Schools that teach simple robotics want a toy that pupils can watch, strip and rebuild: a small 3D-printed motorised robot that walks hand over hand under a cord strung across the classroom. It has to show how rotation becomes a walking motion, so its workings stay in view. Pupils of ten and over take the moving parts off and refit them within a lesson, with nothing more than a flat screwdriver.

The robot hangs from the school's own line, a PVC-covered cord 3.2 mm thick, tied roughly level between two supports indoors. It carries nothing but its decorations. This edition is a comic villain with a death's head and harpoons. Pupils must be able to pull the decorations off by hand, and they need one free place for an attachment of their own. Dead cells are replaced in class with a common type that any shop sells.

The maker is a school 3D-printing workshop with one technician and no money for tooling.

| Target or limit | Value |
|---|---|
| Yearly volume | 30 |
| Storage box: height, at any point of the stride | 200 mm at most |
| Storage box: width | 80 mm at most |
| Storage box: length | 100 mm at most |
| Mass with cells | 200 g at most |
| Walking speed on a level cord | 80 mm/s at least |
| Supply | 3 V, about 0.9 W when walking |
| Walking time on one set of cells | 4 h at least |
| Pull to remove a decoration | 40 N at most |
| Material and bought parts | about €10 a robot |

---

**What hangs on one hook**

While one hand swings forward, the other carries everything. A small gearmotor weighs 31 g, two AA cells 47 g and their holder 16 g. With some 70 g of printed plastic, the robot comes to about 165 g. I allow 180 g for heavy prints, so each hook must carry 1.8 N.

**One motor, two arms half a turn apart**

Each hand needs a closed loop: backward and low on the cord, forward and high above it. A crank with a rocker gives an arm that path, using only round pivots.

| Choice | Alternative | Why it loses |
|---|---|---|
| One gearmotor with a shaft out of both sides | A motor for each arm | 180 + 31 = 211 g with heavy prints, over the limit; a control board would have to keep the arms in step |
| Rocker on a fixed axle | Slot in the arm, on a fixed pin | The slot must be 2 × 9.5 + 6.3 = 25 mm long, and a drill cannot clean it after printing |
| Both hooks on the centre plane | Hooks side by side | The body rolls at every step |
| Gearmotor upright | Lying lengthwise, with the cells behind | 70 + 27 (battery box) + 15 (front decoration) = 112 mm, over 100 mm |
| Two AA cells | Two AAA cells | About 0.9 Ah / 0.3 A = 3 h, under 4 h |
| Filament printing | Injection moulding | One €2,000 mould over 30 robots is €67 each |

The crank radius is 9.5 mm, the arm has 32 mm between its pivots, and the rocker is 21 mm long. The fixed axle lies 25.8 mm from the motor shaft. The shortest and longest links add up to 41.5 mm, less than the other two at 46.8 mm, so the crank turns fully. The rocker swings through 68°.

The hook is 96.3 mm from the crank pin. It moves back about 40 mm while it carries. Two steps a turn at 75 rpm give 40 × 2 × 75 / 60 = 100 mm/s.

**Two hooks over one cord**

The shaft ends and cranks push the arms out to 27.3 mm from the centre plane, so each arm's rod curves back in to the cord. There it turns down into a barb, and the weight keeps this inverted vee seated.

The free hook passes over the carrying one about 12 mm higher. The loaded rod should give some 3.6 mm outward. Each rod is therefore bowed 1.6 mm past the centre plane, so that the vees still nest as they pass. I estimate 1.2 to 2.5 mm between them under load, to be tested.

In an upright arm, the 4.2 mm rod sees 1.8 N × 27.3 mm = 49 N mm. Over a section modulus of 7.3 mm³ that is 6.7 MPa. Even with the load square to the whole rod, the lever is about 66 mm and the stress 16 MPa. PLA takes about 50 MPa along its layers, so the arms print lying down.

**Torque when the hands change over**

The gearmotor's 48:1 reducer is built in. It stalls at 0.078 N m on 6 V, so at about 0.039 N m on 3 V, and I rate it at half of that. With greased pivots I estimate 0.006 N m on average and 0.017 N m at the hand-over. The average load leaves 90 × (1 − 0.006 / 0.039) = 76 rpm.

Dry pivots could ask 0.03 to 0.045 N m, which may stall it. Grease is therefore part of the design.

At stall, the motor pushes the crank pin round with 0.039 N m / 9.5 mm = 4.1 N. Sideways, the hook load reaches the arm's two eyes as a pair of 49 / 32 = 1.5 N forces. The shoulders and locks take these.

**Pivots and push fits without bought parts**

The €10 aim speaks against ball bearings and bushes. Eyes drilled to 6.3 mm run on printed journals of 6.1 mm, or 6.0 mm on the axle, which prints lying down. A step on each pin stops its lock, leaving 0.1 mm at each face of the eye.

Filament prints vary too much for plain press fits. Locks, cranks and decorations therefore have clearance, and grip on small ribs that crush by 0.05 mm. At an estimated 8 N per mm of rib, a lock with four 2 mm ribs holds 64 N, or 32 N on the top axle, where the pin's flat can leave only two of them gripping. It should go on under a thumb and come off with a screwdriver, but the gap behind it is 0.2 mm at most: it needs a notch for the blade, which isn't in the model yet.

**Holding the motor, cells and leads**

The body is a C: top beam, spine and base, with an open backpack. The gearbox sits on 1 mm foam tape between two rails. A 2.5 mm tie through its rear mounting hole pulls it onto the tape, and a 3.6 mm tie holds its neck in a saddle.

The battery holder, 33 × 19 × 69 mm, stands in a pocket of 34.6 × 20 mm. Its own slide switch is the only control. Two leads make a slack loop in the pocket's front wall, leave by a window and run down the spine under both ties. The loop is there to let the holder lift out for new cells, and the ties keep any pull off the solder joints.

**Pieces**

| Piece | Count | Material | Process and what it asks |
|---|---|---|---|
| Body | 1 | PLA | Printed upright; supports under beam and axle; sockets drilled |
| Crank | 2 | PLA | Printed on its hub, pin up; support under the web |
| Rocker | 2 | PLA | Printed flat, pin up; eye drilled |
| Right and left arm | 1 each | PLA | Printed lying on supports; eyes drilled |
| Lock | 6 | PLA | Printed flat |
| Skull plate | 1 | PLA | Printed standing, layers along its pegs |
| Right and left gun | 1 each | PLA, black | Printed upright on supports, layers along peg and spears |
| Gearmotor, holder, cells, tape, ties | – | – | Bought |

**Building and stripping it**

1. Stick the tape to the spine. Push the cranks on the shaft half a turn apart, then press the gearmotor onto the tape.
2. Lead the loaded holder's wires out through the window, lower the holder in after them and solder the wires to the motor.
3. Draw both ties tight over the leads.
4. Grease the journals and eye faces, keeping the pin ends dry. On each side fit the rocker, the arm and three locks.
5. Plug in the skull plate and guns.

For a lesson, the pupils prise off the locks and lift away the arms and rockers. The cranks can then be pulled or levered off the shaft.

**Check against the brief**

| Target | Verdict |
|---|---|
| 30 a year, no tooling | Met: every made piece is printed |
| Height 200 mm | Met: 179 mm with a hook at the top of its loop |
| Width 80 mm | Met: 72 mm over the pins |
| Length 100 mm | Met: 89 mm, backpack to spear tips |
| Mass 200 g | To be tested: about 165 g estimated |
| Speed 80 mm/s | To be tested: about 100 mm/s estimated at 3 V. At about 3 − 0.44 = 2.56 V it is down to 80 mm/s, so how long a set of cells stays above that has to be measured |
| 3 V, 0.9 W | 3 V met; 3 V × 0.3 A = 0.9 W to be tested |
| Walking 4 h | To be tested: about 2 Ah / 0.3 A = 6.7 h |
| Decorations off under 40 N | To be tested: 20 to 35 N estimated |
| Stripped and refitted with a flat screwdriver | Not met yet: the locks need their notch for the blade. Then to be tested in a lesson with pupils of ten: no other tool should be needed, but a crank may hold with about 96 N (12 ribs × 1 mm × 8 N), and must get shorter ribs if they can't refit it. How often a lock's crushed ribs grip again, and how many refits the grease lasts, is not known |
| Workings in view | Met: cranks, rockers and arms run outside the body |
| Cells changed in class | Common type met: two AA cells. Lifting the holder out is to be tested: it must rise 64.5 mm to clear the backpack's rear wall, and I estimate that the slack leads allow about 65 mm; if they fall short, their bay must be deeper |
| Place for a pupil's attachment | Met: front socket, for pegs up to 8 mm long while the guns are in |
| €10 | Not costed: filament and bought parts have to be priced; one motor, no board, printed pivots and no tooling serve it |

These weak spots stay open:

- A hand can break an arm by pulling its hook with about 13 N along the arm (7.3 mm³ × 50 MPa / 27.3 mm), or 5.5 N square to the rod (lever 66 mm). The rod must be thicker, and the gap between passing hooks worked out afresh.
- A fall onto a hard floor may break a gun. The schools have to be asked whether a spare will do.
- A lock that prints loose must be printed again.
- The holder only rests in its pocket and slides out if the robot is turned over. The pocket must get a catch.

One more leaves a need missed: a jammed robot must stay safe to touch. The model still has no fuse, so a jammed robot draws about 1.1 A until someone switches it off, and 3 V × 1.1 A = 3.3 W may heat the small motor enough to burn a pupil's fingers. Before release, the red lead must get a resettable fuse sized for the 0.3 A of walking, not for the brief hand-over peaks, and tests with fresh and part-used cells must show that it rides out those peaks, yet trips before a jammed motor is too hot to touch.

The fuse's type and place have to be worked out first. The motor's own resistance is 3 V / 1.1 A = 2.7 Ω, so at 0.3 A some 3 − 0.3 × 2.7 = 2.2 V is left to turn it, for 100 mm/s. Keeping 80 mm/s spares a fifth of that, 0.44 V, so the fuse may add at most about 0.44 V / 0.3 A = 1.5 Ω at a full 3 V, and less as the cells run down. It must keep to that even after it has tripped and cooled. A larger fuse has less resistance, but a motor jammed on part-used cells may not trip it. A tripped fuse is also hot enough itself to soften PLA, so it needs a place clear of the printed pieces and out of reach of fingers.

design.py (build123d, millimetres) builds the pieces and their assembly, and ends with product, the parts list, where each made piece names the folder of its shop programs. Its other words: bodies: what moves as one, the first standing still; joins: how the copies of a body hold; joints: a tree, each at 0 in the pose drawn; lifts_off: kept on by its weight, or free to be pulled out; flexible: thin and springy; stops: copies that meet at the end of a range; loops: pins that close a linkage; couples: gears, screws, belts and cables; cables: drawn only; order: each copy with the way it comes from, and how far; show: about six seconds of the product at work; stands: false if it is held, hung or bolted down; mounted: what a wall, door or bench holds; prop: only held or worked on; in_place: wound, tied or threaded where it sits; yearly: how many are made in a year; spec: the ratings, loads, sizes and flows of such a product; turn: leaves its place by turning; drives: what moves each axis; tools: tool points with their payload. Part 1 of 2:

FILE: design.py
"""Zipline robot: a printed toy that walks hand over hand under a cord.

One gearmotor turns two cranks set half a turn apart. Each crank, with a rocker on the
top axle, leads a hooked arm round a loop: low and backward on the cord, high and forward off it.
Sizes are in the robot's own axes: from the gearmotor's shaft, x to its left, y to its rear, z up.
HOME turns these so that it faces +x, with its right side toward -y.
"""
import math

from build123d import *


CRANK_R = 9.5
COUPLER = 32
ROCKER_L = 21
AXLE_Y, AXLE_Z = 18, 18.5
CRANK_ANGLE = 4.1

PIN_D = 5.25                # the pins' ends, which take the locks
RUN_BORE, RUN_PLAY = 6.3, 0.2
JOURNAL_D = RUN_BORE - RUN_PLAY                                        # inside the eye; its step stops the lock
END_PLAY = 0.1              # at each face of an eye: an arm can cock by 1 degree
BEVEL = 0.5
LEAD_IN = 0.3
DRILL_POINT = 0.3           # of a 118 degree drill's diameter
LAYER = 0.2
SCAR_FLAT = 0.5             # under a pin that is printed lying, so that the mark of its support stays out of the fit

# ---- Push fits have clearance, and grip on thin crush ribs that take up a print's scatter.
CRUSH, GRIP_W, GRIP_H, GRIP_RAMP = 0.05, 0.4, 0.3, 0.8                 # a rib's overlap, crest, height and lead-in
LOCK_BORE, LOCK_GRIP = 5.5, 2
HUB_PLAY, HUB_GRIP, HUB_GRIP_PITCH = 0.3, 1, 2.6
PEG_GRIP, PEG_RAMP, PEG_GRIP_AT = 0.8, 3, 6.5                          # a plate's two pegs share this grip

# ---- The stack of each side, outward from the centre plane
CRANK_X = 10
CRANK_WEB_X = 14.8
SLEEVE_X = 20.3
ARM_X = 27.3                # middle of the arm
LINK_W = 5.25
ARM_T = 4.4
ROCKER_T = 3.6
LOCK_D, LOCK_T = 10.8, 3.8
AXLE_END_X = 33.6
PIN_END_X = 36
ARM_IN_X, ARM_OUT_X = ARM_X - ARM_T / 2, ARM_X + ARM_T / 2
SHOULDER_X = ARM_IN_X - END_PLAY
ROCKER_X = SLEEVE_X + END_PLAY
ARM_LOCK_X, AXLE_LOCK_X = ARM_OUT_X + END_PLAY, ROCKER_X + ROCKER_T + END_PLAY
SLEEVE_D = 11.55
COLLAR_D = 10.14
EYE_D = 12
CRANK_D = 13.2

# ---- Arm, measured along it from the crank pin
ROD_D, ROD_START = 4.2, 35
HOOK_APEX = 96.3
BARB_D, BARB_L, BARB_POINT, BARB_HEEL = 4.3, 11.8, 4.2, 1.2
OVERBOW = 1.6               # past the centre plane when unloaded: the hook that carries gives 3.6 outward, and the other must pass over it
APEX_X = ARM_X + OVERBOW
BOW_R = ((HOOK_APEX - ROD_START) ** 2 + APEX_X ** 2) / (2 * APEX_X)
BOW_ANGLE = math.degrees(math.asin((HOOK_APEX - ROD_START) / BOW_R))

CORD_D, CORD_AHEAD, CORD_KINK, CORD_RISE, CORD_BEHIND = 3.2, 195, 27, 16, 70
SEAT_GAP = 0.15
PITCH_Y = 25

# ---- Body
BODY_W = 24.4
FRONT_Y = -12.2
SPINE_FRONT, SPINE_BACK = 9.2, 20.6
TOP_Z, BEAM_Z = 29.3, 18.9
BEAM_BACK = 12.5
LEDGE_Z, BOTTOM_Z = -58.6, -68.6
TIE_SLOT_Y, TIE_SLOT_TOP, TIE_SLOT_BOTTOM = 16.3, -18.9, -27.6
RELIEF_BOTTOM = -8
TIE_NOTCH_Y, TIE_NOTCH_H = 10.6, 3                                     # under the narrow tie
PACK_W, PACK_BACK = 38.2, 47.6
PACK_TOP, PACK_FLAT, PACK_LOW = 10.9, 3.5, -0.2
POCKET_W, POCKET_D, POCKET_WALL, POCKET_FLOOR = 34.6, 20, 3.5, -63
LEAD_BAY_X, LEAD_BAY_D, LEAD_BAY_FLOOR = (2.5, 16), 2.3, -47
LEAD_WINDOW_W, LEAD_WINDOW_H, LEAD_WINDOW_Z = 3.2, 5, -17.6
SEAT_PLAY, FLANK_PLAY = 0.5, 0.2
SOCKET_D, PEG_D = 6.3, 6.09
SOCKET_DEPTH, SPARE_DEPTH, PEG_L = 11.5, 9, 11
TOP_SOCKET_X = (-4.5, 4.5)
TOP_SOCKET_Z = (TOP_Z + BEAM_Z) / 2
BASE_SOCKET_Z = (LEDGE_Z + BOTTOM_Z) / 2
GUN_Y = -1
TOP_SOCKETS = [Plane((x, FRONT_Y, TOP_SOCKET_Z), z_dir=(0, 1, 0)) for x in TOP_SOCKET_X]      # z leads in
SPARE_SOCKET = Plane((0, FRONT_Y, BASE_SOCKET_Z), z_dir=(0, 1, 0))
GUN_SOCKET = Plane((-BODY_W / 2, GUN_Y, BASE_SOCKET_Z), z_dir=(1, 0, 0))

# ---- Skull plate, measured on its face from its middle
PLATE_W, PLATE_H, PLATE_T = 22.4, 62.6, 4
PLATE_Z, PLATE_GAP = -1.3, 2
PAD_D = 8.6
PLATE_CORNER = (4.2, 10.5)
PLATE_STEPS, STEP_H = (1.3, 3, 5.2), 0.3
FACE = PLATE_T + STEP_H * len(PLATE_STEPS)
HALO_AT, HALO_ROOT, HALO_TIP, HALO_TOP = 12, 9.3, 12.6, 6.1
HALO_TEETH, HALO_PITCH = 7, 31.5
SKULL_AT = 2                # height of the mouth
SKULL = ((-6.2, 7, 8.1, 2.2), (-4.8, 7.1, 8.3, 2.2), (-2.8, 6.8, 7.7, 2), (-0.8, 6.6, 8.4, 2), (1, 6.7, 8.4, 2), (2.6, 7.5, 8, 2.1),
         (4.2, 8.3, 7.6, 2.5), (6, 7.8, 7.2, 2.2), (8, 7.2, 7.3, 2.1), (10.4, 7.3, 7.6, 2.2), (12.8, 6.9, 7.2, 2), (15, 5.6, 5.9, 2),
         (16.6, 3.7, 3.9, 2), (17.4, 1.9, 2, 2), (17.6, 0.8, 0.8, 2))      # height above the mouth, half width, depth, fullness
EYE_X, EYE_Y, EYE_Z, EYE_SIZE = 4, 7.7, 6.5, (3, 2.3, 3.8)
CHEEK_X, CHEEK_Y, CHEEK_Z, CHEEK_SIZE = 7, -0.4, 3.7, (3.2, 3.1, 2.5)
CLEFT_Y, CLEFT_Z, CLEFT_SIZE = -6.2, 8.7, (1.4, 1.8, 1)
TOOTH_ANGLE, TOOTH_H = 12, 1.7
RIB_D, RIB_AT = 2.2, -16.3
RIBS = ((3.1, 22, 4.8), (0.6, 4, 5.8), (-2.1, -15, 6), (-4.9, -30, 5.3))   # height at the breastbone, slant, half span
RIB_RISE, BREASTBONE_AT, BREASTBONE_L = 4.4, -16.9, 13

# ---- Spear gun, measured forward from its peg
GUN_X = 19
DRUM_D, DRUM_T = 22.2, 7.6
BARREL_D, BARREL_PITCH, BARREL_FROM, BARREL_TO = 9.6, 10.8, 10, 21.3
MUZZLE = ((7.4, 22.8), (5.2, 24.3), (4, 27))      # diameter, end
SPEAR_BARB, SPEAR_TIP, SPEAR_H, SPEAR_T = 28.2, 40, 8.8, 4.2
SPEAR = ((25.8, 0.42, 0.8), (SPEAR_BARB, 1, 1), (32, 0.78, 0.92), (36, 0.46, 0.62), (SPEAR_TIP, 0.12, 0.3))   # place, share of height, of thickness
BREECH_D, WEB_D, WEB_TO = 6.6, 6.8, 25.2
FIN_T, FIN_L, FIN_TOP = 4.6, 17, 10.6
SHAFT_HEIGHT = DRUM_D / 2 - BASE_SOCKET_Z

# ---- TT gearmotor, 48 to 1, with a 130 motor
BOX_W, BOX_D, BOX_TOP, BOX_BOTTOM, BOX_R, BOX_WALL = 18.8, 22.4, 11.2, -25.7, 5, 1.1
NECK_W, NECK_BOTTOM = 17.4, -38
CAN_D, CAN_W, CAN_TOP, CAN_BOTTOM, CAP_BOTTOM = 20, 15, -26.4, -46.8, -51.6
SHAFT_D, SHAFT_FLATS, SHAFT_L = 5.4, 3.6, 36.8
MOUNT_D, MOUNT_PITCH, MOUNT_Z = 3, 17.5, -20.6
CASE_SCREW_Y, CASE_SCREW_Z = 6.2, -23.2
STUD_D, STUD_H, STUD_Z = 4, 2, -11
MODULE = 0.5
MOTOR_TEETH, CROWN_TEETH = 8, 24
STAGES = ((9, 36), (15, 30), (15, 30))                                 # pinion, wheel
GEAR_PIN_D, GEAR_PIN_Z = 2, -MODULE * sum(STAGES[0]) / 2
CROWN_X = (-4.3, -2.9, 2.7)                                            # back of wheel, its face, end of pinion
FIRST_X, SECOND_X, OUTPUT_X = (-1, 0.8, 4.9), (2.8, 4.6, 8.2), (5, 8.2)
PINION_Z, PINION_L = -21, 4.8
CAN_WALL, MOTOR_SHAFT_D, POLES = 0.6, 2, 3
CORE_Z, CORE_L, CORE_D, POLE_W, MAGNET_L = -35.5, 9, 12.8, 1.6, 13
COMMUTATOR_D, BRUSH_T, CAP_KEY_W = 4, 0.3, 3.4
TAG_X, TAG_Y, TAG_Z = CAN_W / 2 + 1, 4.6, -48.6
TAG_W, TAG_EYE_D, TAG_EYE_Y = 2, 1, 7
TAPE_T, TAPE_W, TAPE_L = 1, 18, 31
TAPE_Z = BOX_BOTTOM + TAPE_L / 2
SEAT_Y = BOX_D / 2 + TAPE_T
NARROW_TIE, WIDE_TIE = (2.5, 1), (3.6, 1.1)
WIDE_TIE_Z, WIDE_TIE_SLANT = -27.8, 8

# ---- Switched holder for two AA cells (IEC LR6, 14.5 x 50.5 at most)
HOLDER_W, HOLDER_D, HOLDER_H, HOLDER_WALL = 33, 19, 69, 1.3
HOLDER_Y = SPINE_BACK + POCKET_WALL + POCKET_D / 2
CELL_D, CELL_L, CELL_PITCH = 14.3, 50.3, 15.2
CONTACT_T, SPRING_L = 0.4, 4.5
BAY_FLOOR = HOLDER_WALL + CONTACT_T
BAY_TOP = BAY_FLOOR + SPRING_L + CELL_L + CONTACT_T
LID_Y = HOLDER_D / 2 - HOLDER_WALL
SWITCH_X, SWITCH_THROW = 2, 3
SWITCH_FLOOR, TERMINAL_X = HOLDER_H - 4.5, (SWITCH_X, SWITCH_X + SWITCH_THROW)
LEAD_D, LEAD_X, LEAD_Y = 1.2, (12.9, 14.4), -5
LOOP_X, LOOP_Z = 9, -40                                                # centre of the leads' slack loop
TIED_Y = (14, 15.3)                                                    # the leads under the ties
OVER_LEADS = ((BODY_W / 2 + LEAD_D, TIED_Y[0] - LEAD_D), (BODY_W / 2 + LEAD_D, TIED_Y[1] + LEAD_D / 2),
              (BODY_W / 2, TIE_SLOT_Y), (-BODY_W / 2, TIE_SLOT_Y))     # both ties' way over the leads and through their slot

LOW = (Align.CENTER, Align.CENTER, Align.MIN)


def across(x):
    """A sketch plane square to the pivots: its axes are the robot's y and z."""
    return Plane.YZ.offset(x)


def level(z):
    return Plane.XY.offset(z)


def linkage(angle):
    """(y, z) of the crank pin and of the rocker pin at a crank angle."""
    b = Vector(-CRANK_R, 0).rotate(Axis.Z, -angle)
    frame = Vector(AXLE_Y, AXLE_Z) - b
    corner = math.acos((COUPLER ** 2 + frame.length ** 2 - ROCKER_L ** 2) / (2 * COUPLER * frame.length))
    c = b + frame.normalized().rotate(Axis.Z, math.degrees(corner)) * COUPLER
    return (b.X, b.Y), (c.X, c.Y)


def lean(a, b):
    """The turn about x that points a piece's z from a to b."""
    return -math.degrees(math.atan2(b[0] - a[0], b[1] - a[1]))


def turned(profile):
    """A solid of revolution about z through (radius, z) corners."""
    with BuildPart() as part:
        with BuildSketch(Plane.XZ):
            Polygon(*profile, align=None)
        revolve(axis=Axis.Z)
    return part.part


def crush_rib(d, land, way, ramp=GRIP_RAMP):
    """A rib on +x, with sloping flanks and a ramp at each end, that grips a diameter d about z.
    Way 1 stands out of a peg, -1 into a bore"""
    crest = d / 2 + way * CRUSH
    root, half = crest - way * GRIP_H, GRIP_W / 2 + GRIP_H
    with BuildPart() as rib:
        add(turned([(root, -land / 2 - ramp), (crest, -land / 2), (crest, land / 2), (root, land / 2 + ramp)]))
        with BuildSketch():
            Polygon((crest + way * GRIP_W / 2, 0), (root, way * half), (root, -way * half), align=None)
        extrude(amount=land + ramp, both=True, mode=Mode.INTERSECT)
    return rib.part


def scar_flat(d, start, end):
    """What a lying pin along z loses on its underside, which is +x."""
    return Solid.make_box(d, 2 * d, end - start, Plane((d / 2 - SCAR_FLAT, -d, start)))


def pin(length, journal, lying=False):
    """A pivot pin: the journal in its link's eye, a shoulder that sets the end play, and the bevelled end for the lock.
    Printed lying, it has a flat below, and its journal leaves room for the layers' steps."""
    r, d = PIN_D / 2, JOURNAL_D - LAYER / 2 if lying else JOURNAL_D
    with BuildPart() as pivot:
        add(turned([(0, 0), (d / 2, 0), (d / 2, journal), (r, journal), (r, length - BEVEL), (r - BEVEL, length), (0, length)]))
        if lying:
            add([scar_flat(d, 0, journal), scar_flat(PIN_D, journal, length)], mode=Mode.SUBTRACT)
    return pivot.part


def bore(d, length, through=True):
    """A hole with a lead-in at each mouth; a blind one ends in a drill's point."""
    r = d / 2
    end = [(r, length - LEAD_IN), (r + LEAD_IN, length), (0, length)] if through else [(r, length), (0, length + DRILL_POINT * d)]
    return turned([(0, 0), (r + LEAD_IN, 0), (r, LEAD_IN), *end])


def peg(grip):
    """A solid accessory peg, printed lying with +x down, with a crush rib on each side"""
    r = PEG_D / 2
    with BuildPart() as stub:
        add(turned([(0, 0), (r + LEAD_IN, 0), (r, LEAD_IN), (r, PEG_L - 2 * BEVEL), (r - BEVEL, PEG_L), (0, PEG_L)]))
        add(scar_flat(PEG_D, LEAD_IN, PEG_L), mode=Mode.SUBTRACT)
        with Locations((0, 0, PEG_GRIP_AT)), PolarLocations(0, 2, 90):
            add(crush_rib(SOCKET_D, grip, 1, PEG_RAMP))
    return stub.part


def flatted(d, flats):
    """A circle with two flats square to the sketch's x."""
    with BuildSketch() as section:
        Circle(d / 2)
        Rectangle(flats, d, mode=Mode.INTERSECT)
    return section.sketch


def oval(a, b):
    with BuildSketch() as section:
        Ellipse(a, b)
    return section.sketch


def full_oval(a, b, fullness):
    """An ellipse at a fullness of 2, and squarer above it."""
    swell = lambda c: math.copysign(abs(c) ** (2 / fullness), c)
    points = [(a * swell(math.sin(t)), -b * swell(math.cos(t))) for t in map(math.radians, range(0, 360, 30))]
    return Face(Wire([Edge.make_spline(points, periodic=True, parameters=list(range(len(points) + 1)))]))


def egg(a, b, c):
    """An ellipsoid with these half sizes."""
    return Solid.make_sphere(1).transform_geometry(Matrix([[a, 0, 0, 0], [0, b, 0, 0], [0, 0, c, 0]]))


# ================================================================ printed pieces

def make_body():
    """Top beam, spine and base, with the backpack and the top axle. Origin: the gearmotor's shaft."""
    with BuildPart() as body:
        with BuildSketch(Plane.YZ):
            Polygon((FRONT_Y, BOTTOM_Z), (SPINE_BACK, BOTTOM_Z), (SPINE_BACK, BEAM_Z + 2), (BEAM_BACK, TOP_Z),
                    (FRONT_Y, TOP_Z), (FRONT_Y, BEAM_Z), (SPINE_FRONT, BEAM_Z), (SPINE_FRONT, LEDGE_Z),
                    (FRONT_Y, LEDGE_Z), align=None)
        extrude(amount=BODY_W / 2, both=True)

        # Backpack, with the holder's pocket
        with BuildSketch(Plane.YZ):
            Polygon((SPINE_BACK, BOTTOM_Z), (PACK_BACK, BOTTOM_Z), (PACK_BACK, PACK_LOW),
                    (SPINE_BACK + PACK_FLAT, PACK_TOP), (SPINE_BACK, PACK_TOP), align=None)
        extrude(amount=PACK_W / 2, both=True)
        with Locations((0, HOLDER_Y, POCKET_FLOOR)):
            Box(POCKET_W, POCKET_D, PACK_TOP - POCKET_FLOOR, align=LOW, mode=Mode.SUBTRACT)

        # Bay for the leads' slack in front of the pocket, and their window to the spine's left side, just above the ties
        with Locations((LEAD_BAY_X[0], SPINE_BACK + POCKET_WALL - LEAD_BAY_D, LEAD_BAY_FLOOR)):
            Box(LEAD_BAY_X[1] - LEAD_BAY_X[0], LEAD_BAY_D, PACK_TOP - LEAD_BAY_FLOOR, align=Align.MIN, mode=Mode.SUBTRACT)
        with Locations((BODY_W / 2, SPINE_BACK, LEAD_WINDOW_Z)):
            Box(LEAD_WINDOW_W, POCKET_WALL, LEAD_WINDOW_H, align=Align.MIN, mode=Mode.SUBTRACT)

        # Top axle in its sleeve
        with BuildSketch(Plane.YZ):
            with Locations((AXLE_Y, AXLE_Z)):
                Circle(SLEEVE_D / 2)
        extrude(amount=SLEEVE_X, both=True)
        with Locations(*[Plane((s * SLEEVE_X, AXLE_Y, AXLE_Z), x_dir=(0, 0, -1), z_dir=(s, 0, 0)) for s in (-1, 1)]):
            add(pin(AXLE_END_X - SLEEVE_X, AXLE_LOCK_X - SLEEVE_X, lying=True))

        # Seat for the TT gearmotor: the gearbox lies on the tape between two rails, and its neck in a saddle
        # that takes the wide tie's pull; the can stands free
        seat_top, seat_bottom = BOX_TOP + SEAT_PLAY, BOX_BOTTOM - SEAT_PLAY
        with Locations((0, 0, seat_bottom)):
            Box(BOX_W + 2 * FLANK_PLAY, 2 * SEAT_Y, seat_top - seat_bottom, align=LOW, mode=Mode.SUBTRACT)
        with Locations((0, 0, RELIEF_BOTTOM)):
            Box(BODY_W, 2 * SEAT_Y, seat_top - RELIEF_BOTTOM, align=LOW, mode=Mode.SUBTRACT)
        for r, bottom in ((BOX_D / 2, NECK_BOTTOM), (CAN_D / 2 + SEAT_PLAY, CAP_BOTTOM)):
            with Locations((0, 0, bottom - SEAT_PLAY)):
                Cylinder(r, BOX_BOTTOM - bottom, align=LOW, mode=Mode.SUBTRACT)

        # Slot for both cable ties. The rails are notched, so that the narrow one pulls the gearbox onto the tape
        with Locations((0, TIE_SLOT_Y, TIE_SLOT_BOTTOM)):
            Box(BODY_W, SPINE_BACK - TIE_SLOT_Y, TIE_SLOT_TOP - TIE_SLOT_BOTTOM,
                align=(Align.CENTER, Align.MIN, Align.MIN), mode=Mode.SUBTRACT)
        with Locations((0, 0, MOUNT_Z)):
            Box(BODY_W, 2 * TIE_NOTCH_Y, TIE_NOTCH_H, mode=Mode.SUBTRACT)

        # Accessory sockets: two in the top beam, one through the base, and a spare one that runs into it from the front
        with Locations(*TOP_SOCKETS):
            add(bore(SOCKET_D, SOCKET_DEPTH, through=False), mode=Mode.SUBTRACT)
        with Locations(GUN_SOCKET):
            add(bore(SOCKET_D, BODY_W), mode=Mode.SUBTRACT)
        with Locations(SPARE_SOCKET):
            add(bore(SOCKET_D, SPARE_DEPTH, through=False), mode=Mode.SUBTRACT)
    return body.part


def make_crank():
    """Hub on the z axis, its inner face at z = 0; the pin lies toward +y."""
    web, face, depth = CRANK_WEB_X - CRANK_X, SHOULDER_X - CRANK_X, SHAFT_L / 2 - CRANK_X
    with BuildPart() as crank:
        Cylinder(CRANK_D / 2, face, align=LOW)
        with BuildSketch(level(web)):
            with Locations((0, CRANK_R / 2)):
                SlotCenterToCenter(CRANK_R, CRANK_D, rotation=90)
        extrude(amount=face - web)
        with Locations((0, CRANK_R, face)):
            add(pin(PIN_END_X - SHOULDER_X, ARM_LOCK_X - SHOULDER_X))

        # Socket for the TT gearmotor's shaft, 5.4 with 3.6 across the flats. It bottoms on the shaft's end,
        # and the arm, locked on the rocker's pin, keeps it there
        d, flats = SHAFT_D + HUB_PLAY, SHAFT_FLATS + HUB_PLAY
        extrude(flatted(d, flats), depth, mode=Mode.SUBTRACT)
        loft([flatted(d + 2 * LEAD_IN, flats + 2 * LEAD_IN), level(LEAD_IN) * flatted(d, flats)], mode=Mode.SUBTRACT)

        # Crush ribs at the mouth and at the floor: two on each flat carry the torque, one on each round centres it
        rib, inset = crush_rib(SHAFT_D, HUB_GRIP, -1), HUB_GRIP / 2 + GRIP_RAMP + LEAD_IN
        with Locations((0, 0, LEAD_IN + inset), (0, 0, depth - inset)):
            with PolarLocations((SHAFT_FLATS - SHAFT_D) / 2, 2), GridLocations(0, HUB_GRIP_PITCH, 1, 2):
                add(rib)
            with PolarLocations(0, 2, 90):
                add(rib)
    return crank.part


def make_rocker():
    """Eye on the z axis, inner face at z = 0; the collared pin lies toward +y."""
    collar = SHOULDER_X - ROCKER_X
    with BuildPart() as rocker:
        with BuildSketch():
            Circle(EYE_D / 2)
            Rectangle(LINK_W, ROCKER_L, align=(Align.CENTER, Align.MIN))
        extrude(amount=ROCKER_T)
        with Locations((0, ROCKER_L, 0)):
            Cylinder(COLLAR_D / 2, collar, align=LOW)
        with Locations((0, ROCKER_L, collar)):
            add(pin(PIN_END_X - SHOULDER_X, ARM_LOCK_X - SHOULDER_X))
        root = rocker.edges().filter_by(GeomType.CIRCLE).filter_by_position(Axis.Z, collar, collar).sort_by(SortBy.RADIUS)[0]
        fillet(root, LEAD_IN)
        add(bore(RUN_BORE, ROCKER_T), mode=Mode.SUBTRACT)
    return rocker.part


def make_right_arm():
    """Crank eye on the x axis, the arm along +z; the rod bows toward +x and ends in the hook."""
    r = BARB_D / 2
    heading = Vector(0, 0, 1).rotate(Axis.Y, BOW_ANGLE)
    down = heading.rotate(Axis.Y, 90)
    apex = Vector(APEX_X, 0, HOOK_APEX)
    with BuildPart() as arm:
        with BuildSketch(Plane.YZ):
            Circle(CRANK_D / 2)
            Rectangle(LINK_W, COUPLER, align=(Align.CENTER, Align.MIN))
            with Locations((0, COUPLER)):
                Circle(EYE_D / 2)
        extrude(amount=ARM_T / 2, both=True)

        # Bowed rod
        with BuildSketch(level(ROD_START)):
            Circle(ROD_D / 2)
        revolve(axis=Axis((BOW_R, 0, ROD_START), (0, 1, 0)), revolution_arc=BOW_ANGLE)

        # Barb, square to the rod's end, with a blunt point
        barb = [(0, -r), (r - BARB_HEEL, -r), (r, BARB_HEEL - r), (r, BARB_L), (0.8, BARB_L + BARB_POINT), (0, BARB_L + BARB_POINT)]
        with Locations(Plane(apex, x_dir=heading, z_dir=down)):
            add(turned(barb))

        with Locations(*[Location((-ARM_T / 2, 0, z), (0, 90, 0)) for z in (0, COUPLER)]):
            add(bore(RUN_BORE, ARM_T), mode=Mode.SUBTRACT)
    return arm.part


def make_left_arm():
    return mirror(make_right_arm(), Plane.YZ)


def make_lock():
    """A plain ring, pushed onto a pin's end as far as its shoulder; inner face at z = 0."""
    with BuildPart() as lock:
        Cylinder(LOCK_D / 2, LOCK_T, align=LOW)
        chamfer(lock.edges().filter_by(GeomType.CIRCLE).sort_by(Axis.Z)[-1], LEAD_IN)
        Cylinder(LOCK_BORE / 2, LOCK_T, align=LOW, mode=Mode.SUBTRACT)

        # Four crush ribs, so that two grip the top axle however its flat lies
        with Locations((0, 0, LOCK_T / 2)), PolarLocations(0, 4, 45):
            add(crush_rib(PIN_D, LOCK_GRIP, -1))
    return lock.part


def shield(inset):
    """The plate's outline, with oval corners; the steps of its face lie further in."""
    a, b = PLATE_CORNER
    w, h = PLATE_W - 2 * inset * a / b, PLATE_H - 2 * inset
    a, b = a * (1 - inset / b * 0.7), b * (1 - inset / b * 0.7)
    with BuildSketch() as outline:
        Rectangle(w, h - 2 * b)
        Rectangle(w - 2 * a, h)
        with GridLocations(w - 2 * a, h - 2 * b, 2, 2):
            Ellipse(a, b)
    return outline.sketch


def halo_tooth():
    with BuildSketch() as tooth:
        Polygon((HALO_ROOT - 0.5, -1.6), (HALO_TIP, -0.7), (HALO_TIP, 0.7), (HALO_ROOT - 0.5, 1.6), align=None)
        fillet(tooth.vertices().group_by(Axis.X)[-1], 0.6)
    return tooth.sketch


def skull():
    """The skull, face up. Origin: the plate's face behind the mouth."""
    with BuildPart() as head:
        loft([Plane.XZ.offset(-height) * full_oval(*section) for height, *section in SKULL])
        with Locations((0, CLEFT_Y, CLEFT_Z)):    # cleft in the chin
            add(egg(*CLEFT_SIZE), mode=Mode.SUBTRACT)
        with Locations(*[Location((s * EYE_X, EYE_Y, EYE_Z), (0, s * 20, s * 10)) for s in (-1, 1)]):    # eye sockets
            add(egg(*EYE_SIZE), mode=Mode.SUBTRACT)
        with Locations(*[(s * CHEEK_X, CHEEK_Y, CHEEK_Z) for s in (-1, 1)]):    # hollows behind the teeth
            add(egg(*CHEEK_SIZE), mode=Mode.SUBTRACT)
        with BuildSketch(level(5.8)) as nose:
            Polygon((-1.3, 4), (1.3, 4), (0, 7.8), align=None)
            fillet(nose.vertices(), 0.4)
        extrude(amount=4, mode=Mode.SUBTRACT)
        with BuildSketch(Plane.XZ):    # mouth
            with Locations((0, 7.6)):
                Rectangle(16, 4)
            Ellipse(6.1, 8, mode=Mode.SUBTRACT)
        extrude(amount=0.2, both=True, mode=Mode.SUBTRACT)
        with BuildSketch(Plane.XZ):    # gaps between the teeth
            with Locations(*[(6.7 * math.sin(a), 8.55 * math.cos(a)) for a in map(math.radians, range(-3 * TOOTH_ANGLE, 4 * TOOTH_ANGLE, TOOTH_ANGLE))]):
                Circle(0.3)
        extrude(amount=TOOTH_H, both=True, mode=Mode.SUBTRACT)
        split(bisect_by=level(-0.5))
    return head.part


def make_skull_plate():
    """Back on z = 0, face up, +y toward the top of the robot."""
    with BuildPart() as plate:
        extrude(shield(0), PLATE_T)
        for k, inset in enumerate(PLATE_STEPS):
            extrude(level(PLATE_T + k * STEP_H) * shield(inset), STEP_H)

        # Half a gear wheel behind the skull
        with BuildSketch(level(PLATE_T - 0.6)):
            with Locations((0, HALO_AT)):
                Circle(HALO_ROOT)
                with PolarLocations(0, HALO_TEETH, 90 - HALO_PITCH * (HALO_TEETH - 1) / 2, HALO_TEETH * HALO_PITCH):
                    add(halo_tooth())
            split(bisect_by=Plane.XZ.offset(3.4 - HALO_AT), keep=Keep.BOTTOM)
        extrude(amount=HALO_TOP - PLATE_T + 0.6)
        with Locations((0, SKULL_AT, FACE)):
            add(skull())

        # Four pairs of ribs, arched over a backbone and meeting in the breastbone
        for height, slant, span in RIBS:
            hoop = Plane((0, RIB_AT + height, FACE + RIB_RISE), x_dir=(1, 0, 0), z_dir=(0, -1, 0)).rotated((slant, 0, 0))
            with BuildPart(hoop, mode=Mode.PRIVATE) as rib:
                with Locations((0, -span)):
                    Torus(span, RIB_D / 2)
                split(bisect_by=level(FACE - 0.5))
            add(rib.part)
        with Locations((0, BREASTBONE_AT, FACE + RIB_RISE + 0.3)):
            add(egg(1.6, BREASTBONE_L / 2, 1.5))
        with BuildSketch(level(FACE)):
            with Locations((0, BREASTBONE_AT)):
                SlotOverall(BREASTBONE_L - 1, 2, rotation=90)
        extrude(amount=RIB_RISE)

        # A pad bears on the top beam, and two pegs keep the plate from swinging into the cranks
        with BuildSketch():
            with Locations((0, TOP_SOCKET_Z - PLATE_Z)):
                SlotCenterToCenter(TOP_SOCKET_X[1] - TOP_SOCKET_X[0], PAD_D)
        extrude(amount=-PLATE_GAP)
        with Locations(*[Plane((x, TOP_SOCKET_Z - PLATE_Z, -PLATE_GAP), x_dir=(0, -1, 0), z_dir=(0, 0, -1)) for x in TOP_SOCKET_X]):
            add(peg(PEG_GRIP / len(TOP_SOCKET_X)))
    return plate.part


def spearhead():
    """A flat barbed head along z, lens-shaped in section."""
    sections = [level(z) * oval(t * SPEAR_T / 2, h * SPEAR_H / 2) for z, h, t in SPEAR]
    with BuildPart() as head:
        loft(sections[:2])
        loft(sections[1:])
    return head.part


def make_right_gun():
    """Drum on the x axis, peg toward +x, spears toward -y."""
    stand_off = GUN_X - BODY_W / 2
    steps = [(BARREL_D, BARREL_TO), *MUZZLE]
    barrel = [(0, 4), (BREECH_D / 2, 4), (BREECH_D / 2, BARREL_FROM), (BARREL_D / 2 - 0.6, BARREL_FROM), (BARREL_D / 2, BARREL_FROM + 0.6)]
    for (d, end), (next_d, _) in zip(steps, [*MUZZLE, (0, 0)]):
        barrel += [(d / 2, end - 0.3), (d / 2 - 0.3, end), (next_d / 2, end)]
    with BuildPart() as gun:
        with BuildSketch(Plane.YZ):
            Circle(DRUM_D / 2)
        extrude(amount=DRUM_T / 2, both=True)
        chamfer(gun.edges().filter_by(GeomType.CIRCLE), 0.5)

        # Outer face: a raised ring round a sunk hub
        with Locations(across(-DRUM_T / 2)):
            add(turned([(3.4, 0), (3.8, -0.8), (4.8, -0.8), (5.4, 0)]))
            Cylinder(3.2, 0.6, align=LOW, mode=Mode.SUBTRACT)

        # Tail fin
        with BuildSketch(Plane.YZ):
            Polygon((0, 0), (DRUM_D / 2 - 1, 1.5), (FIN_L, FIN_TOP - 1), (FIN_L, FIN_TOP), (0, FIN_TOP), align=None)
        extrude(amount=FIN_T / 2, both=True)

        # Two barrels with their spears, and the tube that joins them
        with Locations(*[Location((0, 0, s * BARREL_PITCH / 2), (90, 0, 0)) for s in (-1, 1)]):
            add(turned(barrel))
            add(spearhead())
        with Locations(Rotation(90, 0, 0)):
            add(turned([(0, 6), (WEB_D / 2, 6), (WEB_D / 2, WEB_TO - 1.8), (WEB_D / 2 - 1.2, WEB_TO), (0, WEB_TO)]))

        # Shoulder and peg for the base's side socket
        with Locations(Rotation(0, 90, 0)):
            Cylinder(4.5, stand_off, align=LOW)
            with Locations((0, 0, stand_off)):
                add(peg(PEG_GRIP))
    return gun.part


def make_left_gun():
    return mirror(make_right_gun(), Plane.YZ)


# ================================================================ the bought gearmotor (origin: middle of its shaft)

def case_half(side):
    """One yellow half of the gearbox, on the side of x given."""
    inside = BOX_W / 2 - BOX_WALL
    bulkhead = CAN_TOP + 1.8
    with BuildPart() as case:
        with BuildSketch(Plane.YZ) as outline:
            with Locations((0, BOX_BOTTOM)):
                Rectangle(BOX_D, BOX_TOP - BOX_BOTTOM, align=(Align.CENTER, Align.MIN))
            fillet(outline.vertices().group_by(Axis.Y)[-1], BOX_R)
        extrude(amount=BOX_W / 2, both=True)
        fillet([e for f in case.faces().filter_by(Axis.X) for e in f.edges() if e.center().Z > BOX_BOTTOM + 1], 0.4)
        with Locations((0, 0, NECK_BOTTOM + 3.6)):    # stubs of the motor strap's lugs
            Box(NECK_W + 1.2, 5, 1.6)
        extrude(level(NECK_BOTTOM) * flatted(BOX_D, NECK_W), BOX_BOTTOM - NECK_BOTTOM)
        with Locations((0, 0, BOX_TOP)):    # end tab
            Box(2.6, 5.4, 5, align=LOW)
        with Locations(across(BOX_W / 2) * Location((0, STUD_Z))):    # locating stud on the screws' side
            Cylinder(STUD_D / 2, STUD_H, align=LOW)

        with BuildSketch(Plane.YZ) as room:
            with Locations((0, bulkhead)):
                Rectangle(BOX_D - 2 * BOX_WALL, BOX_TOP - BOX_WALL - bulkhead, align=(Align.CENTER, Align.MIN))
            fillet(room.vertices().group_by(Axis.Y)[-1], BOX_R + 2.5)
            with Locations(*[(s * (CASE_SCREW_Y + 2.1), MOUNT_Z - 2.3) for s in (-1, 1)]):
                RectangleRounded(8.4, 9.4, 2, mode=Mode.SUBTRACT)
        extrude(amount=inside, both=True, mode=Mode.SUBTRACT)
        for z, d, end in ((0, 7.6, FIRST_X[0] - 0.1), (GEAR_PIN_Z, 4, CROWN_X[0] - 0.1)):    # bosses that carry the gears
            with Locations(Location((-inside, 0, z), (0, 90, 0))):
                Cylinder(d / 2, inside + end, align=LOW)
        extrude(level(NECK_BOTTOM) * flatted(CAN_D, CAN_W), CAN_TOP - NECK_BOTTOM, mode=Mode.SUBTRACT)
        with Locations((0, 0, CAN_TOP)):
            Cylinder(3, bulkhead - CAN_TOP, align=LOW, mode=Mode.SUBTRACT)

        with BuildSketch(Plane.YZ):
            Circle(SHAFT_D / 2 + 0.05)
            with Locations((0, BOX_TOP + 2.5)):
                Circle(1.4)
            with Locations((0, MOUNT_Z)), GridLocations(MOUNT_PITCH, 0, 2, 1):
                Circle(MOUNT_D / 2)
            with Locations((0, MOUNT_Z - 3.4)), GridLocations(MOUNT_PITCH + 0.6, 0, 2, 1):
                Circle(0.9)
        extrude(amount=BOX_W, both=True, mode=Mode.SUBTRACT)
        with BuildSketch(across(side * BOX_W / 2)):    # core holes of the corner dowels
            with Locations((0, 8.2)), GridLocations(16.4, 0, 2, 1):
                Circle(0.7)
        extrude(amount=2, both=True, mode=Mode.SUBTRACT)
        with Locations(across(-BOX_W / 2) * Location((0, MOUNT_Z))):    # gate mark
            Cylinder(0.6, 0.6, mode=Mode.SUBTRACT)
        add(make_gear_pin(), mode=Mode.SUBTRACT)
        with Locations(*[(0, s * CASE_SCREW_Y, CASE_SCREW_Z) for s in (-1, 1)]):
            add(case_screw(), mode=Mode.SUBTRACT)
        split(bisect_by=Plane.YZ, keep=Keep.TOP if side > 0 else Keep.BOTTOM)
    return case.part


def case_screw():
    return across(BOX_W / 2) * turned([(0, -16), (0.9, -16), (0.9, -1.4), (1.6, -1.4), (1.6, 0), (0, 0)])


def make_right_case():
    return case_half(-1)


def make_left_case():
    return case_half(1)


def make_case_screw():
    with BuildPart() as screw:
        add(case_screw())
        with Locations((BOX_W / 2, 0, 0)):
            Box(1.4, 2, 0.5, mode=Mode.SUBTRACT)
            Box(1.4, 0.5, 2, mode=Mode.SUBTRACT)
    return screw.part


def make_gear_pin():
    with BuildPart() as shaft:
        with Locations((0, 0, GEAR_PIN_Z)):
            Cylinder(GEAR_PIN_D / 2, BOX_W - 0.8, rotation=(0, 90, 0))
    return shaft.part


def toothed(teeth, phase):
    """Outline of a 20 degree spur gear with a tooth at the angle given; pinions are shifted out and wheels in."""
    pitch, shift, pressure = MODULE * teeth / 2, 0.35 if teeth < 20 else -0.35, math.radians(20)
    base, tip, root = pitch * math.cos(pressure), pitch + MODULE * (0.85 + shift), pitch - MODULE * (1.25 - shift)
    involute = lambda r: math.tan(math.acos(min(base / r, 1))) - math.acos(min(base / r, 1))
    half = lambda r: math.degrees((math.pi / 2 + 2 * shift * math.tan(pressure) - 0.2) / teeth + involute(pitch) - involute(r))
    at = lambda r, a: Vector(r, 0).rotate(Axis.Z, a)
    edges = []
    for k in range(teeth):
        a = phase + 360 * k / teeth
        up, down = ([at(r, a + s * half(r)) for r in (root, (root + tip) / 2, tip)] for s in (-1, 1))
        edges += [Edge.make_three_point_arc(*up), Edge.make_line(up[2], down[2]), Edge.make_three_point_arc(*down[::-1]),
                  Edge.make_line(down[0], at(root, a + 360 / teeth - half(root)))]
    return Face(Wire(edges))


def stepped_gear(wheel, pinion, x0, x1, x2, bore_d, mesh):
    """A wheel from x0 to x1 and its pinion on to x2. mesh: the way to the other gear axis."""
    with BuildPart() as gear:
        extrude(across(x0) * toothed(wheel, mesh + 180 / wheel), x1 - x0, dir=(1, 0, 0))
        extrude(across(x1) * toothed(pinion, mesh), x2 - x1, dir=(1, 0, 0))
        Cylinder(bore_d / 2 + 0.04, BOX_W, rotation=(0, 90, 0), mode=Mode.SUBTRACT)
    return gear.part


def make_crown_gear():
    r, (back, face, end) = MODULE * CROWN_TEETH / 2, CROWN_X
    with BuildPart() as gear:
        with BuildSketch(across(back)):
            Circle(r + 0.7)
        extrude(amount=face - back)
        with BuildSketch(across(face)):
            with PolarLocations(r, CROWN_TEETH, 180 / CROWN_TEETH):
                Rectangle(1.2, MODULE)
        extrude(amount=2 * MODULE)
        extrude(across(face) * toothed(STAGES[0][0], 90), end - face, dir=(1, 0, 0))
        Cylinder(GEAR_PIN_D / 2 + 0.04, BOX_W, rotation=(0, 90, 0), mode=Mode.SUBTRACT)
    return gear.part


def make_first_gear():
    """Runs loose on the output shaft."""
    return stepped_gear(STAGES[0][1], STAGES[1][0], *FIRST_X, SHAFT_D, -90)


def make_second_gear():
    """Runs on the gear pin, beside the crown gear."""
    return stepped_gear(STAGES[1][1], STAGES[2][0], *SECOND_X, GEAR_PIN_D, 90)


def make_output_shaft():
    with BuildPart() as shaft:
        Cylinder(SHAFT_D / 2, SHAFT_L, rotation=(0, 90, 0))
        with Locations(Rotation(-CRANK_ANGLE, 0, 0)):    # a pair of flats on each end
            with Locations(*[(x * (SHAFT_L + BOX_W + 0.4) / 4, 0, z * (SHAFT_FLATS / 2 + 1)) for x in (-1, 1) for z in (-1, 1)]):
                Box((SHAFT_L - BOX_W - 0.4) / 2, SHAFT_D, 2, mode=Mode.SUBTRACT)
        extrude(across(OUTPUT_X[0]) * toothed(STAGES[2][1], -90 + 180 / STAGES[2][1]), OUTPUT_X[1] - OUTPUT_X[0], dir=(1, 0, 0))
    return shaft.part


def make_motor_can():
    with BuildPart() as can:
        extrude(level(CAN_BOTTOM) * flatted(CAN_D, CAN_W), CAN_TOP - CAN_BOTTOM)
        extrude(level(CAN_BOTTOM) * flatted(CAN_D - 2 * CAN_WALL, CAN_W - 2 * CAN_WALL), CAN_TOP - CAN_BOTTOM - CAN_WALL, mode=Mode.SUBTRACT)
        with Locations((0, 0, CAN_TOP)):
            Cylinder(3, 1.6, align=LOW)
            Cylinder(MOTOR_SHAFT_D / 2 + 0.03, 4, mode=Mode.SUBTRACT)
        with Locations((0, 0, CAN_BOTTOM)):    # notches for the end cap's keys
            Box(CAP_KEY_W, CAN_D + 1, 2, align=LOW, mode=Mode.SUBTRACT)
        with BuildSketch(across(-CAN_W / 2)):    # vents
            with Locations((-1.5, -40)):
                Circle(0.9)
            with Locations((4.6, -39.6)):
                Rectangle(1, 2.4)
        extrude(amount=CAN_WALL, mode=Mode.SUBTRACT)
    return can.part


def make_magnet():
    with BuildPart() as magnet:
        with BuildSketch(level(CORE_Z)):
            Circle(CAN_D / 2 - CAN_WALL)
            Circle(CORE_D / 2 + 0.3, mode=Mode.SUBTRACT)
            Rectangle(11, CAN_D, align=(Align.CENTER, Align.MIN), mode=Mode.INTERSECT)
        extrude(amount=MAGNET_L / 2, both=True)
    return magnet.part


def make_end_cap():
    with BuildPart() as cap:
        extrude(level(CAP_BOTTOM) * flatted(CAN_D, CAN_W), CAN_BOTTOM - CAP_BOTTOM)
        fillet(cap.edges().group_by(Axis.Z)[0], 1.2)
        with BuildSketch(level(CAN_BOTTOM)):
            Circle(CAN_D / 2)
            Rectangle(CAP_KEY_W, CAN_D, mode=Mode.INTERSECT)
        extrude(amount=2)
        with Locations((0, 0, CAP_BOTTOM)):
            Cylinder(5, 4.4)
        with Locations((0, 0, CAP_BOTTOM + 1)):
            Cylinder(6.6, 8, align=LOW, mode=Mode.SUBTRACT)
        with Locations((0, 0, CAP_BOTTOM)):
            Cylinder(MOTOR_SHAFT_D / 2 + 0.03, 6, mode=Mode.SUBTRACT)
        with Locations(*[Location((0, 0, TAG_Z), (a, 0, 0)) for a in (0, 180)]):
            add(make_brush(), mode=Mode.SUBTRACT)
    return cap.part


def make_brush():
    """A leaf that bears on the commutator. Its solder tag leaves the end cap on the left, turns outward and ends in an eye."""
    bearing = (COMMUTATOR_D + BRUSH_T) / 2
    with BuildPart() as leaf:
        with BuildSketch():
            with BuildLine():
                FilletPolyline((-2, bearing), (2, bearing), (TAG_Y, TAG_Y), (TAG_X, TAG_Y), (TAG_X, TAG_EYE_Y + TAG_W / 2), radius=0.5)
            trace(line_width=BRUSH_T)
        extrude(amount=TAG_W / 2, both=True)
        with Locations(across(TAG_X) * Location((TAG_EYE_Y, 0))):
            Cylinder(TAG_EYE_D / 2, 2 * BRUSH_T, mode=Mode.SUBTRACT)
    return leaf.part


def make_rotor():
    """Shaft, commutator, thrust collar and core."""
    tail = CAP_BOTTOM - 2.6
    with BuildPart() as rotor:
        with Locations((0, 0, tail)):
            Cylinder(MOTOR_SHAFT_D / 2, PINION_Z + PINION_L - tail, align=LOW)
        with Locations((0, 0, CAP_BOTTOM + 1.1)):
            Cylinder(COMMUTATOR_D / 2, 6, align=LOW)
        with Locations((0, 0, CAN_TOP - CAN_WALL - 1.1)):
            Cylinder(1.8, 1, align=LOW)
        with BuildSketch(level(CORE_Z)):
            Circle(CORE_D / 2)
            Circle(CORE_D / 2 - 1, mode=Mode.SUBTRACT)
            with PolarLocations(CORE_D / 2, POLES, 180 / POLES):
                Rectangle(4, 2, mode=Mode.SUBTRACT)
            with PolarLocations(3, POLES):
                Rectangle(5.6, POLE_W)
        extrude(amount=CORE_L / 2, both=True)
    return rotor.part


def make_winding():
    """A coil on each pole, joined by their leads to the commutator."""
    with BuildPart() as coils:
        for pole in range(POLES):
            with BuildSketch(Plane(Rotation(0, 0, 360 * pole / POLES) * across(1.5).location)):
                with Locations((0, CORE_Z)):
                    RectangleRounded(POLE_W + 3, CORE_L + 3.4, 1.6)
                    Rectangle(POLE_W, CORE_L, mode=Mode.SUBTRACT)
            extrude(amount=3.2)
        with BuildSketch(level(CORE_Z - CORE_L / 2 - 2.2)):
            Circle(2.6)
            Circle(1.6, mode=Mode.SUBTRACT)
        extrude(amount=1)
    return coils.part


def make_motor_pinion():
    with BuildPart() as pinion:
        extrude(level(PINION_Z) * toothed(MOTOR_TEETH, 180), PINION_L, dir=(0, 0, 1))
        with Locations((0, 0, PINION_Z)):
            Cylinder(MOTOR_SHAFT_D / 2, PINION_L, align=LOW, mode=Mode.SUBTRACT)
    return pinion.part


# ================================================================ tape, ties, holder, cells and cord

def make_tape():
    with BuildPart() as tape:
        Box(TAPE_W, TAPE_T, TAPE_L)
    return tape.part


def tie_head(*size):
    with BuildPart() as head:
        Box(*size)
        fillet(head.edges(), 0.7)
    return head.part


def make_narrow_tie():
    """It bears on the back of the gearbox's rear mounting hole, and runs round the spine and the leads."""
    width, t = NARROW_TIE
    in_hole = MOUNT_PITCH / 2 + math.sqrt(MOUNT_D ** 2 - width ** 2) / 2
    with BuildPart() as tie:
        with BuildSketch():
            held = Polygon((BOX_W / 2, in_hole), (BODY_W / 2, TIE_NOTCH_Y), *OVER_LEADS, (-BODY_W / 2, TIE_NOTCH_Y), (-BOX_W / 2, in_hole), align=None)
            offset(amount=t)
            add(held, mode=Mode.SUBTRACT)
        extrude(amount=width / 2, both=True)
        with Locations((BODY_W / 2 + LEAD_D + 1.8, TIED_Y[0], 0)):
            add(tie_head(3.2, 4.4, 4.2))
    return tie.part


def make_wide_tie():
    """Round the spine, the leads and the gearbox's neck, sloping down to the front, with its head on the right."""
    width, t = WIDE_TIE
    corner = Vector(NECK_W / 2, -math.sqrt(BOX_D ** 2 - NECK_W ** 2) / 2)
    slant = Rotation(WIDE_TIE_SLANT, 0, 0)
    with BuildPart() as tie:
        with BuildSketch(level(-8)) as loop:
            with BuildLine():
                Polyline(corner, *OVER_LEADS, (-BODY_W / 2, SPINE_FRONT), (-corner.X, corner.Y))
                ThreePointArc((-corner.X, corner.Y), (0, -BOX_D / 2), corner)
            held = make_face()
            offset(amount=t)
            add(held, mode=Mode.SUBTRACT)
        extrude(amount=16, dir=(0, 0, 1))
        with Locations(slant):
            Box(60, 60, width, mode=Mode.INTERSECT)
        side = math.degrees(math.atan2(BODY_W / 2 - corner.X, SPINE_FRONT - corner.Y))
        with Locations(slant * Location((-NECK_W / 2 - 3.4, -2.4, -0.5), (0, 0, side))):
            add(tie_head(4, 6, 5.4))
            with Locations((-2, 0, 0)):    # the pawl's window, and the trimmed tail in it
                Box(1.6, 3.6, width + 0.3, mode=Mode.SUBTRACT)
                with Locations((-0.1, 1, 0)):
                    Box(1.8, t, width)
    return tie.part


def holder_shell():
    with BuildPart() as shell:
        Box(HOLDER_W, HOLDER_D, HOLDER_H, align=LOW)
        fillet(shell.edges(), 1.2)
        with Locations((0, 0, HOLDER_WALL)):
            Box(HOLDER_W - 2 * HOLDER_WALL, HOLDER_D - 2 * HOLDER_WALL, HOLDER_H - 2 * HOLDER_WALL, align=LOW, mode=Mode.SUBTRACT)
    return shell.part


def make_holder():
    """Stands on z = 0, open toward +y; the switch and the leads are at the top."""
    with BuildPart() as holder:
        add(holder_shell())
        split(bisect_by=Plane.XZ.offset(-LID_Y))
        with Locations((0, 0, BAY_TOP)):
            Box(HOLDER_W - HOLDER_WALL, 2 * LID_Y, HOLDER_WALL, align=LOW)
        with BuildSketch(level(14)):    # cradle
            with Locations((0, -LID_Y / 2)):
                Rectangle(HOLDER_W - HOLDER_WALL, LID_Y)
            with GridLocations(CELL_PITCH, 0, 2, 1):
                Circle(CELL_D / 2 + 0.15, mode=Mode.SUBTRACT)
        extrude(amount=30)
        with Locations((SWITCH_X, 0, SWITCH_FLOOR)):    # switch housing, with the slider's room and slot
            with Locations((0, 0, -1)):
                Box(11, 6, 4.5, align=LOW)
            Box(5 + SWITCH_THROW, 4.2, 3.2, align=LOW, mode=Mode.SUBTRACT)
            Box(3.4 + SWITCH_THROW, 3.2, 6, align=LOW, mode=Mode.SUBTRACT)
        with Locations(*[(x, 0, SWITCH_FLOOR) for x in TERMINAL_X]):
            add(make_switch_terminal(), mode=Mode.SUBTRACT)
        with Locations(*[(x, LEAD_Y, HOLDER_H) for x in LEAD_X]):
            Cylinder(LEAD_D / 2 + 0.15, 2 * HOLDER_WALL, mode=Mode.SUBTRACT)
        for x in (-CELL_PITCH / 2, CELL_PITCH / 2):
            with Locations((x, 0, BAY_TOP)):
                add(make_contact(), mode=Mode.SUBTRACT)
    return holder.part


def make_contact():
    """A plate under the bay's top wall, with a solder tag through it."""
    with BuildPart() as contact:
        with Locations((0, 0, -CONTACT_T)):
            Box(10, 10, CONTACT_T, align=LOW)
            with Locations((0, -5 + CONTACT_T / 2, 0)):
                Box(3, CONTACT_T, 4, align=LOW)
    return contact.part


def make_bridge():
    """The plate on the bay's floor that puts the cells in series."""
    with BuildPart() as bridge:
        Box(CELL_PITCH + 10, 10, CONTACT_T, align=LOW)
    return bridge.part


def make_cell_spring():
    return turned([(3.9, 0), (4.5, 0), (2.6, SPRING_L + 0.3), (2, SPRING_L + 0.3)])


def make_holder_lid():
    with BuildPart() as lid:
        add(holder_shell())
        split(bisect_by=Plane.XZ.offset(-LID_Y), keep=Keep.BOTTOM)
        with Locations((0, LID_Y, 20), (0, LID_Y, 38)):    # ribs that keep the cells in their cradle
            Box(2 * CELL_PITCH - 2, LID_Y - CELL_D / 2 - 0.15, 3, align=(Align.CENTER, Align.MAX, Align.MIN))
    return lid.part


def make_switch_slider():
    with BuildPart() as slider:
        with Locations((0, 0, CONTACT_T)):
            Box(5, 4, 2.7, align=LOW)
            Box(3, 3, 6, align=LOW)
    return slider.part


def make_switch_wiper():
    """The strip under the slider; thrown to the left, it bridges both terminals."""
    with BuildPart() as wiper:
        Box(5, 2, CONTACT_T, align=LOW)
    return wiper.part


def make_switch_terminal():
    with BuildPart() as terminal:
        Box(0.8, 1.6, 3.4, align=(Align.CENTER, Align.CENTER, Align.MAX))
    return terminal.part


def make_cell():
    r = CELL_D / 2
    return turned([(0, 0), (r - 0.4, 0), (r, 0.5), (r, 48.6), (r - 0.4, 49.1), (2.55, 49.1), (2.55, CELL_L), (0, CELL_L)])


def make_cord():
    rise = math.radians(CORD_RISE)
    with BuildPart() as cord:
        with BuildLine(Plane.YZ) as line:
            FilletPolyline((-CORD_AHEAD, 0), (CORD_KINK, 0),
                           (CORD_KINK + CORD_BEHIND * math.cos(rise), CORD_BEHIND * math.sin(rise)), radius=15)
        with BuildSketch(Plane.XZ.offset(CORD_AHEAD)):
            Circle(CORD_D / 2)
        sweep(path=line.line)
    return cord.part



AXLE = (AXLE_Y, AXLE_Z)
RIGHT_B, RIGHT_C = linkage(CRANK_ANGLE)
LEFT_B, LEFT_C = linkage(CRANK_ANGLE + 180)


def seat(angle):
    """(y, z) of the cord's centre when it lies on the centre plane in the hook whose crank stands at this angle."""
    b, c = (Vector(*p) for p in linkage(angle))
    along = (c - b) / COUPLER
    height = lambda x: ROD_START + math.sqrt(BOW_R ** 2 - (BOW_R - x) ** 2)
    slope = (height(ARM_X) - height(ARM_X - ROD_D)) / ROD_D * along.Y
    reach = (ROD_D + CORD_D) / 2
    return b + along * height(ARM_X) - Vector(reach * math.sin(math.atan(slope)) * slope * along.X / along.Y, reach * math.hypot(1, slope))


CORD_Z = min(seat(CRANK_ANGLE).Y, seat(CRANK_ANGLE + 180).Y)

def walk(turns, step, seconds):
    """The gait, a step of crank angle at a time: the lower hook grips the line and draws the body on."""
    moves, travel, count = [], 0, turns * 360 // step
    reach = lambda angle: Vector(PITCH_Y, CORD_Z + SEAT_GAP) - seat(CRANK_ANGLE + angle)
    slope = lambda angle: math.degrees(math.atan2(reach(angle).Y, reach(angle).X))
    for k in range(1, count + 1):
        angle = k * step
        grips = max((angle - step / 2, angle - step / 2 + 180), key=slope)
        travel += max(reach(grips - step / 2).length - reach(grips + step / 2).length, 0)     # a landing hook skids first
        nod = max(slope(angle), slope(angle + 180)) if angle % 180 else 0
        moves.append({"move": {"crank": angle, "hang.slide": round(travel, 2), "hang.turn": round(nod, 2)},
                      "seconds": seconds / count, "steady": True})
    return moves


HOME = Location((0, 0, SHAFT_HEIGHT), (0, 0, 90))
HOLDER_AT = Vector(0, HOLDER_Y, POCKET_FLOOR)
AHEAD, BEHIND, LEFT, RIGHT, UP, DOWN = [1, 0, 0], [-1, 0, 0], [0, 1, 0], [0, -1, 0], [0, 0, 1], [0, 0, -1]


def at(x, y, z, turn=(0, 0, 0)):
    """A place given in the robot's own axes."""
    return HOME * Location((x, y, z), turn)


def spot(x, y, z):
    return list(at(x, y, z).position)


def outward(side, x, centre, toward=None):
    """A piece's z points out of that side from (x, centre), and its y at the point 'toward'."""
    way = Vector(0, toward[0] - centre[0], toward[1] - centre[1]) if toward else Vector(0, 0, 1)
    normal = Vector(side, 0, 0)
    return HOME * Plane((side * x, *centre), x_dir=way.cross(normal), z_dir=normal).location


def lead(finish, points):
    """A wire through (place, heading) pairs given in the robot's own axes."""
    return {"d": LEAD_D, "finish": finish,
            "through": [["frame", spot(*place), list(Vector(way).rotate(Axis.Z, 90).normalized())] for place, way in points]}


def arch(start, end):
    """Half a circle, up from one place and down to another at the same height."""
    start, end = Vector(start), Vector(end)
    return [(start, UP), ((start + end) / 2 + Vector(UP) * (end - start).length / 2, end - start), (end, DOWN)]


def down_the_spine(x, y):
    """Out of the holder's top at x, round the slack loop, through the window and at once under both ties at y"""
    top, exit_y, r = POCKET_FLOOR + HOLDER_H, HOLDER_Y + LEAD_Y, x - LOOP_X
    bay, on_spine = SPINE_BACK + POCKET_WALL - LEAD_BAY_D / 2, (BODY_W + LEAD_D) / 2
    over = TIE_SLOT_TOP + (TIED_Y[1] - y) / 2       # the front lead arches over the rear one
    return [((x, exit_y, top - 1.5), UP), *arch((x, exit_y, top + 0.3), (LOOP_X - r, bay, top + 0.3)),
            ((LOOP_X - r, bay, LOOP_Z), DOWN), ((LOOP_X, bay, LOOP_Z - r), (1, 0, 0)), ((x, bay, LOOP_Z), UP),
            *arch((x, bay, over), (on_spine, y, over)), ((on_spine, y, -48), DOWN)]


ON_TAG, ON_LEDGE = TAG_X + BRUSH_T, LEDGE_Z + LEAD_D / 2 + 0.1
CONTACT_TAG = HOLDER_AT + Vector(CELL_PITCH / 2, -4.8, BAY_TOP + 3)
SWITCH_IN, SWITCH_OUT = (HOLDER_AT + Vector(x, 0, SWITCH_FLOOR - 2.6) for x in TERMINAL_X)
RED_WAY = [(SWITCH_OUT, (1, 0, 0)), (HOLDER_AT + Vector(11, -2.5, SWITCH_FLOOR - 1.8), (0.6, -0.7, 0.4)),
           *down_the_spine(LEAD_X[0], TIED_Y[0]), ((12.8, 6, -55.2), (-0.1, -1, -0.4)), ((10, -2, ON_LEDGE), (-0.1, -1, 0)),
           ((9.8, -9, ON_LEDGE), (0, -1, 0)), ((10.2, -13, -53.8), UP), ((ON_TAG, -TAG_EYE_Y, TAG_Z), (-0.4, 1, 0.2))]
BLACK_WAY = [(CONTACT_TAG - Vector(CELL_PITCH, 0, 0), (1, -0.1, 0.1)), (HOLDER_AT + Vector(9, -6.6, BAY_TOP + 5), (1, 0, 0)),
             *down_the_spine(LEAD_X[1], TIED_Y[1]), ((13.4, 6, -56.8), (0, -1, -0.3)), ((11.8, -6, ON_LEDGE), (-0.1, -1, 0)),
             ((11.6, -10.4, -53.6), UP), ((11.6, -1.5, -47.8), (0, 1, 0.15)), ((ON_TAG, TAG_EYE_Y, TAG_Z), (-0.6, 1, -0.2))]
SWITCH_WAY = [(CONTACT_TAG, (-1, 0.3, 0.2)), (SWITCH_IN, (-0.3, 1, 0.2))]


if __name__ == "__main__":
    crank, rocker, lock = make_crank(), make_rocker(), make_lock()
    screw, magnet, leaf = make_case_screw(), make_magnet(), make_brush()
    cell, contact, spring, terminal = make_cell(), make_contact(), make_cell_spring(), make_switch_terminal()
    sides = ((-1, RIGHT_B, RIGHT_C), (1, LEFT_B, LEFT_C))
    locks = [outward(s, x, centre) for s, b, c in sides for x, centre in ((ARM_LOCK_X, b), (ARM_LOCK_X, c), (AXLE_LOCK_X, AXLE))]
    holder, bay = at(*HOLDER_AT), CELL_PITCH / 2
    switched_on = holder * Location((SWITCH_X + SWITCH_THROW / 2, 0, SWITCH_FLOOR))
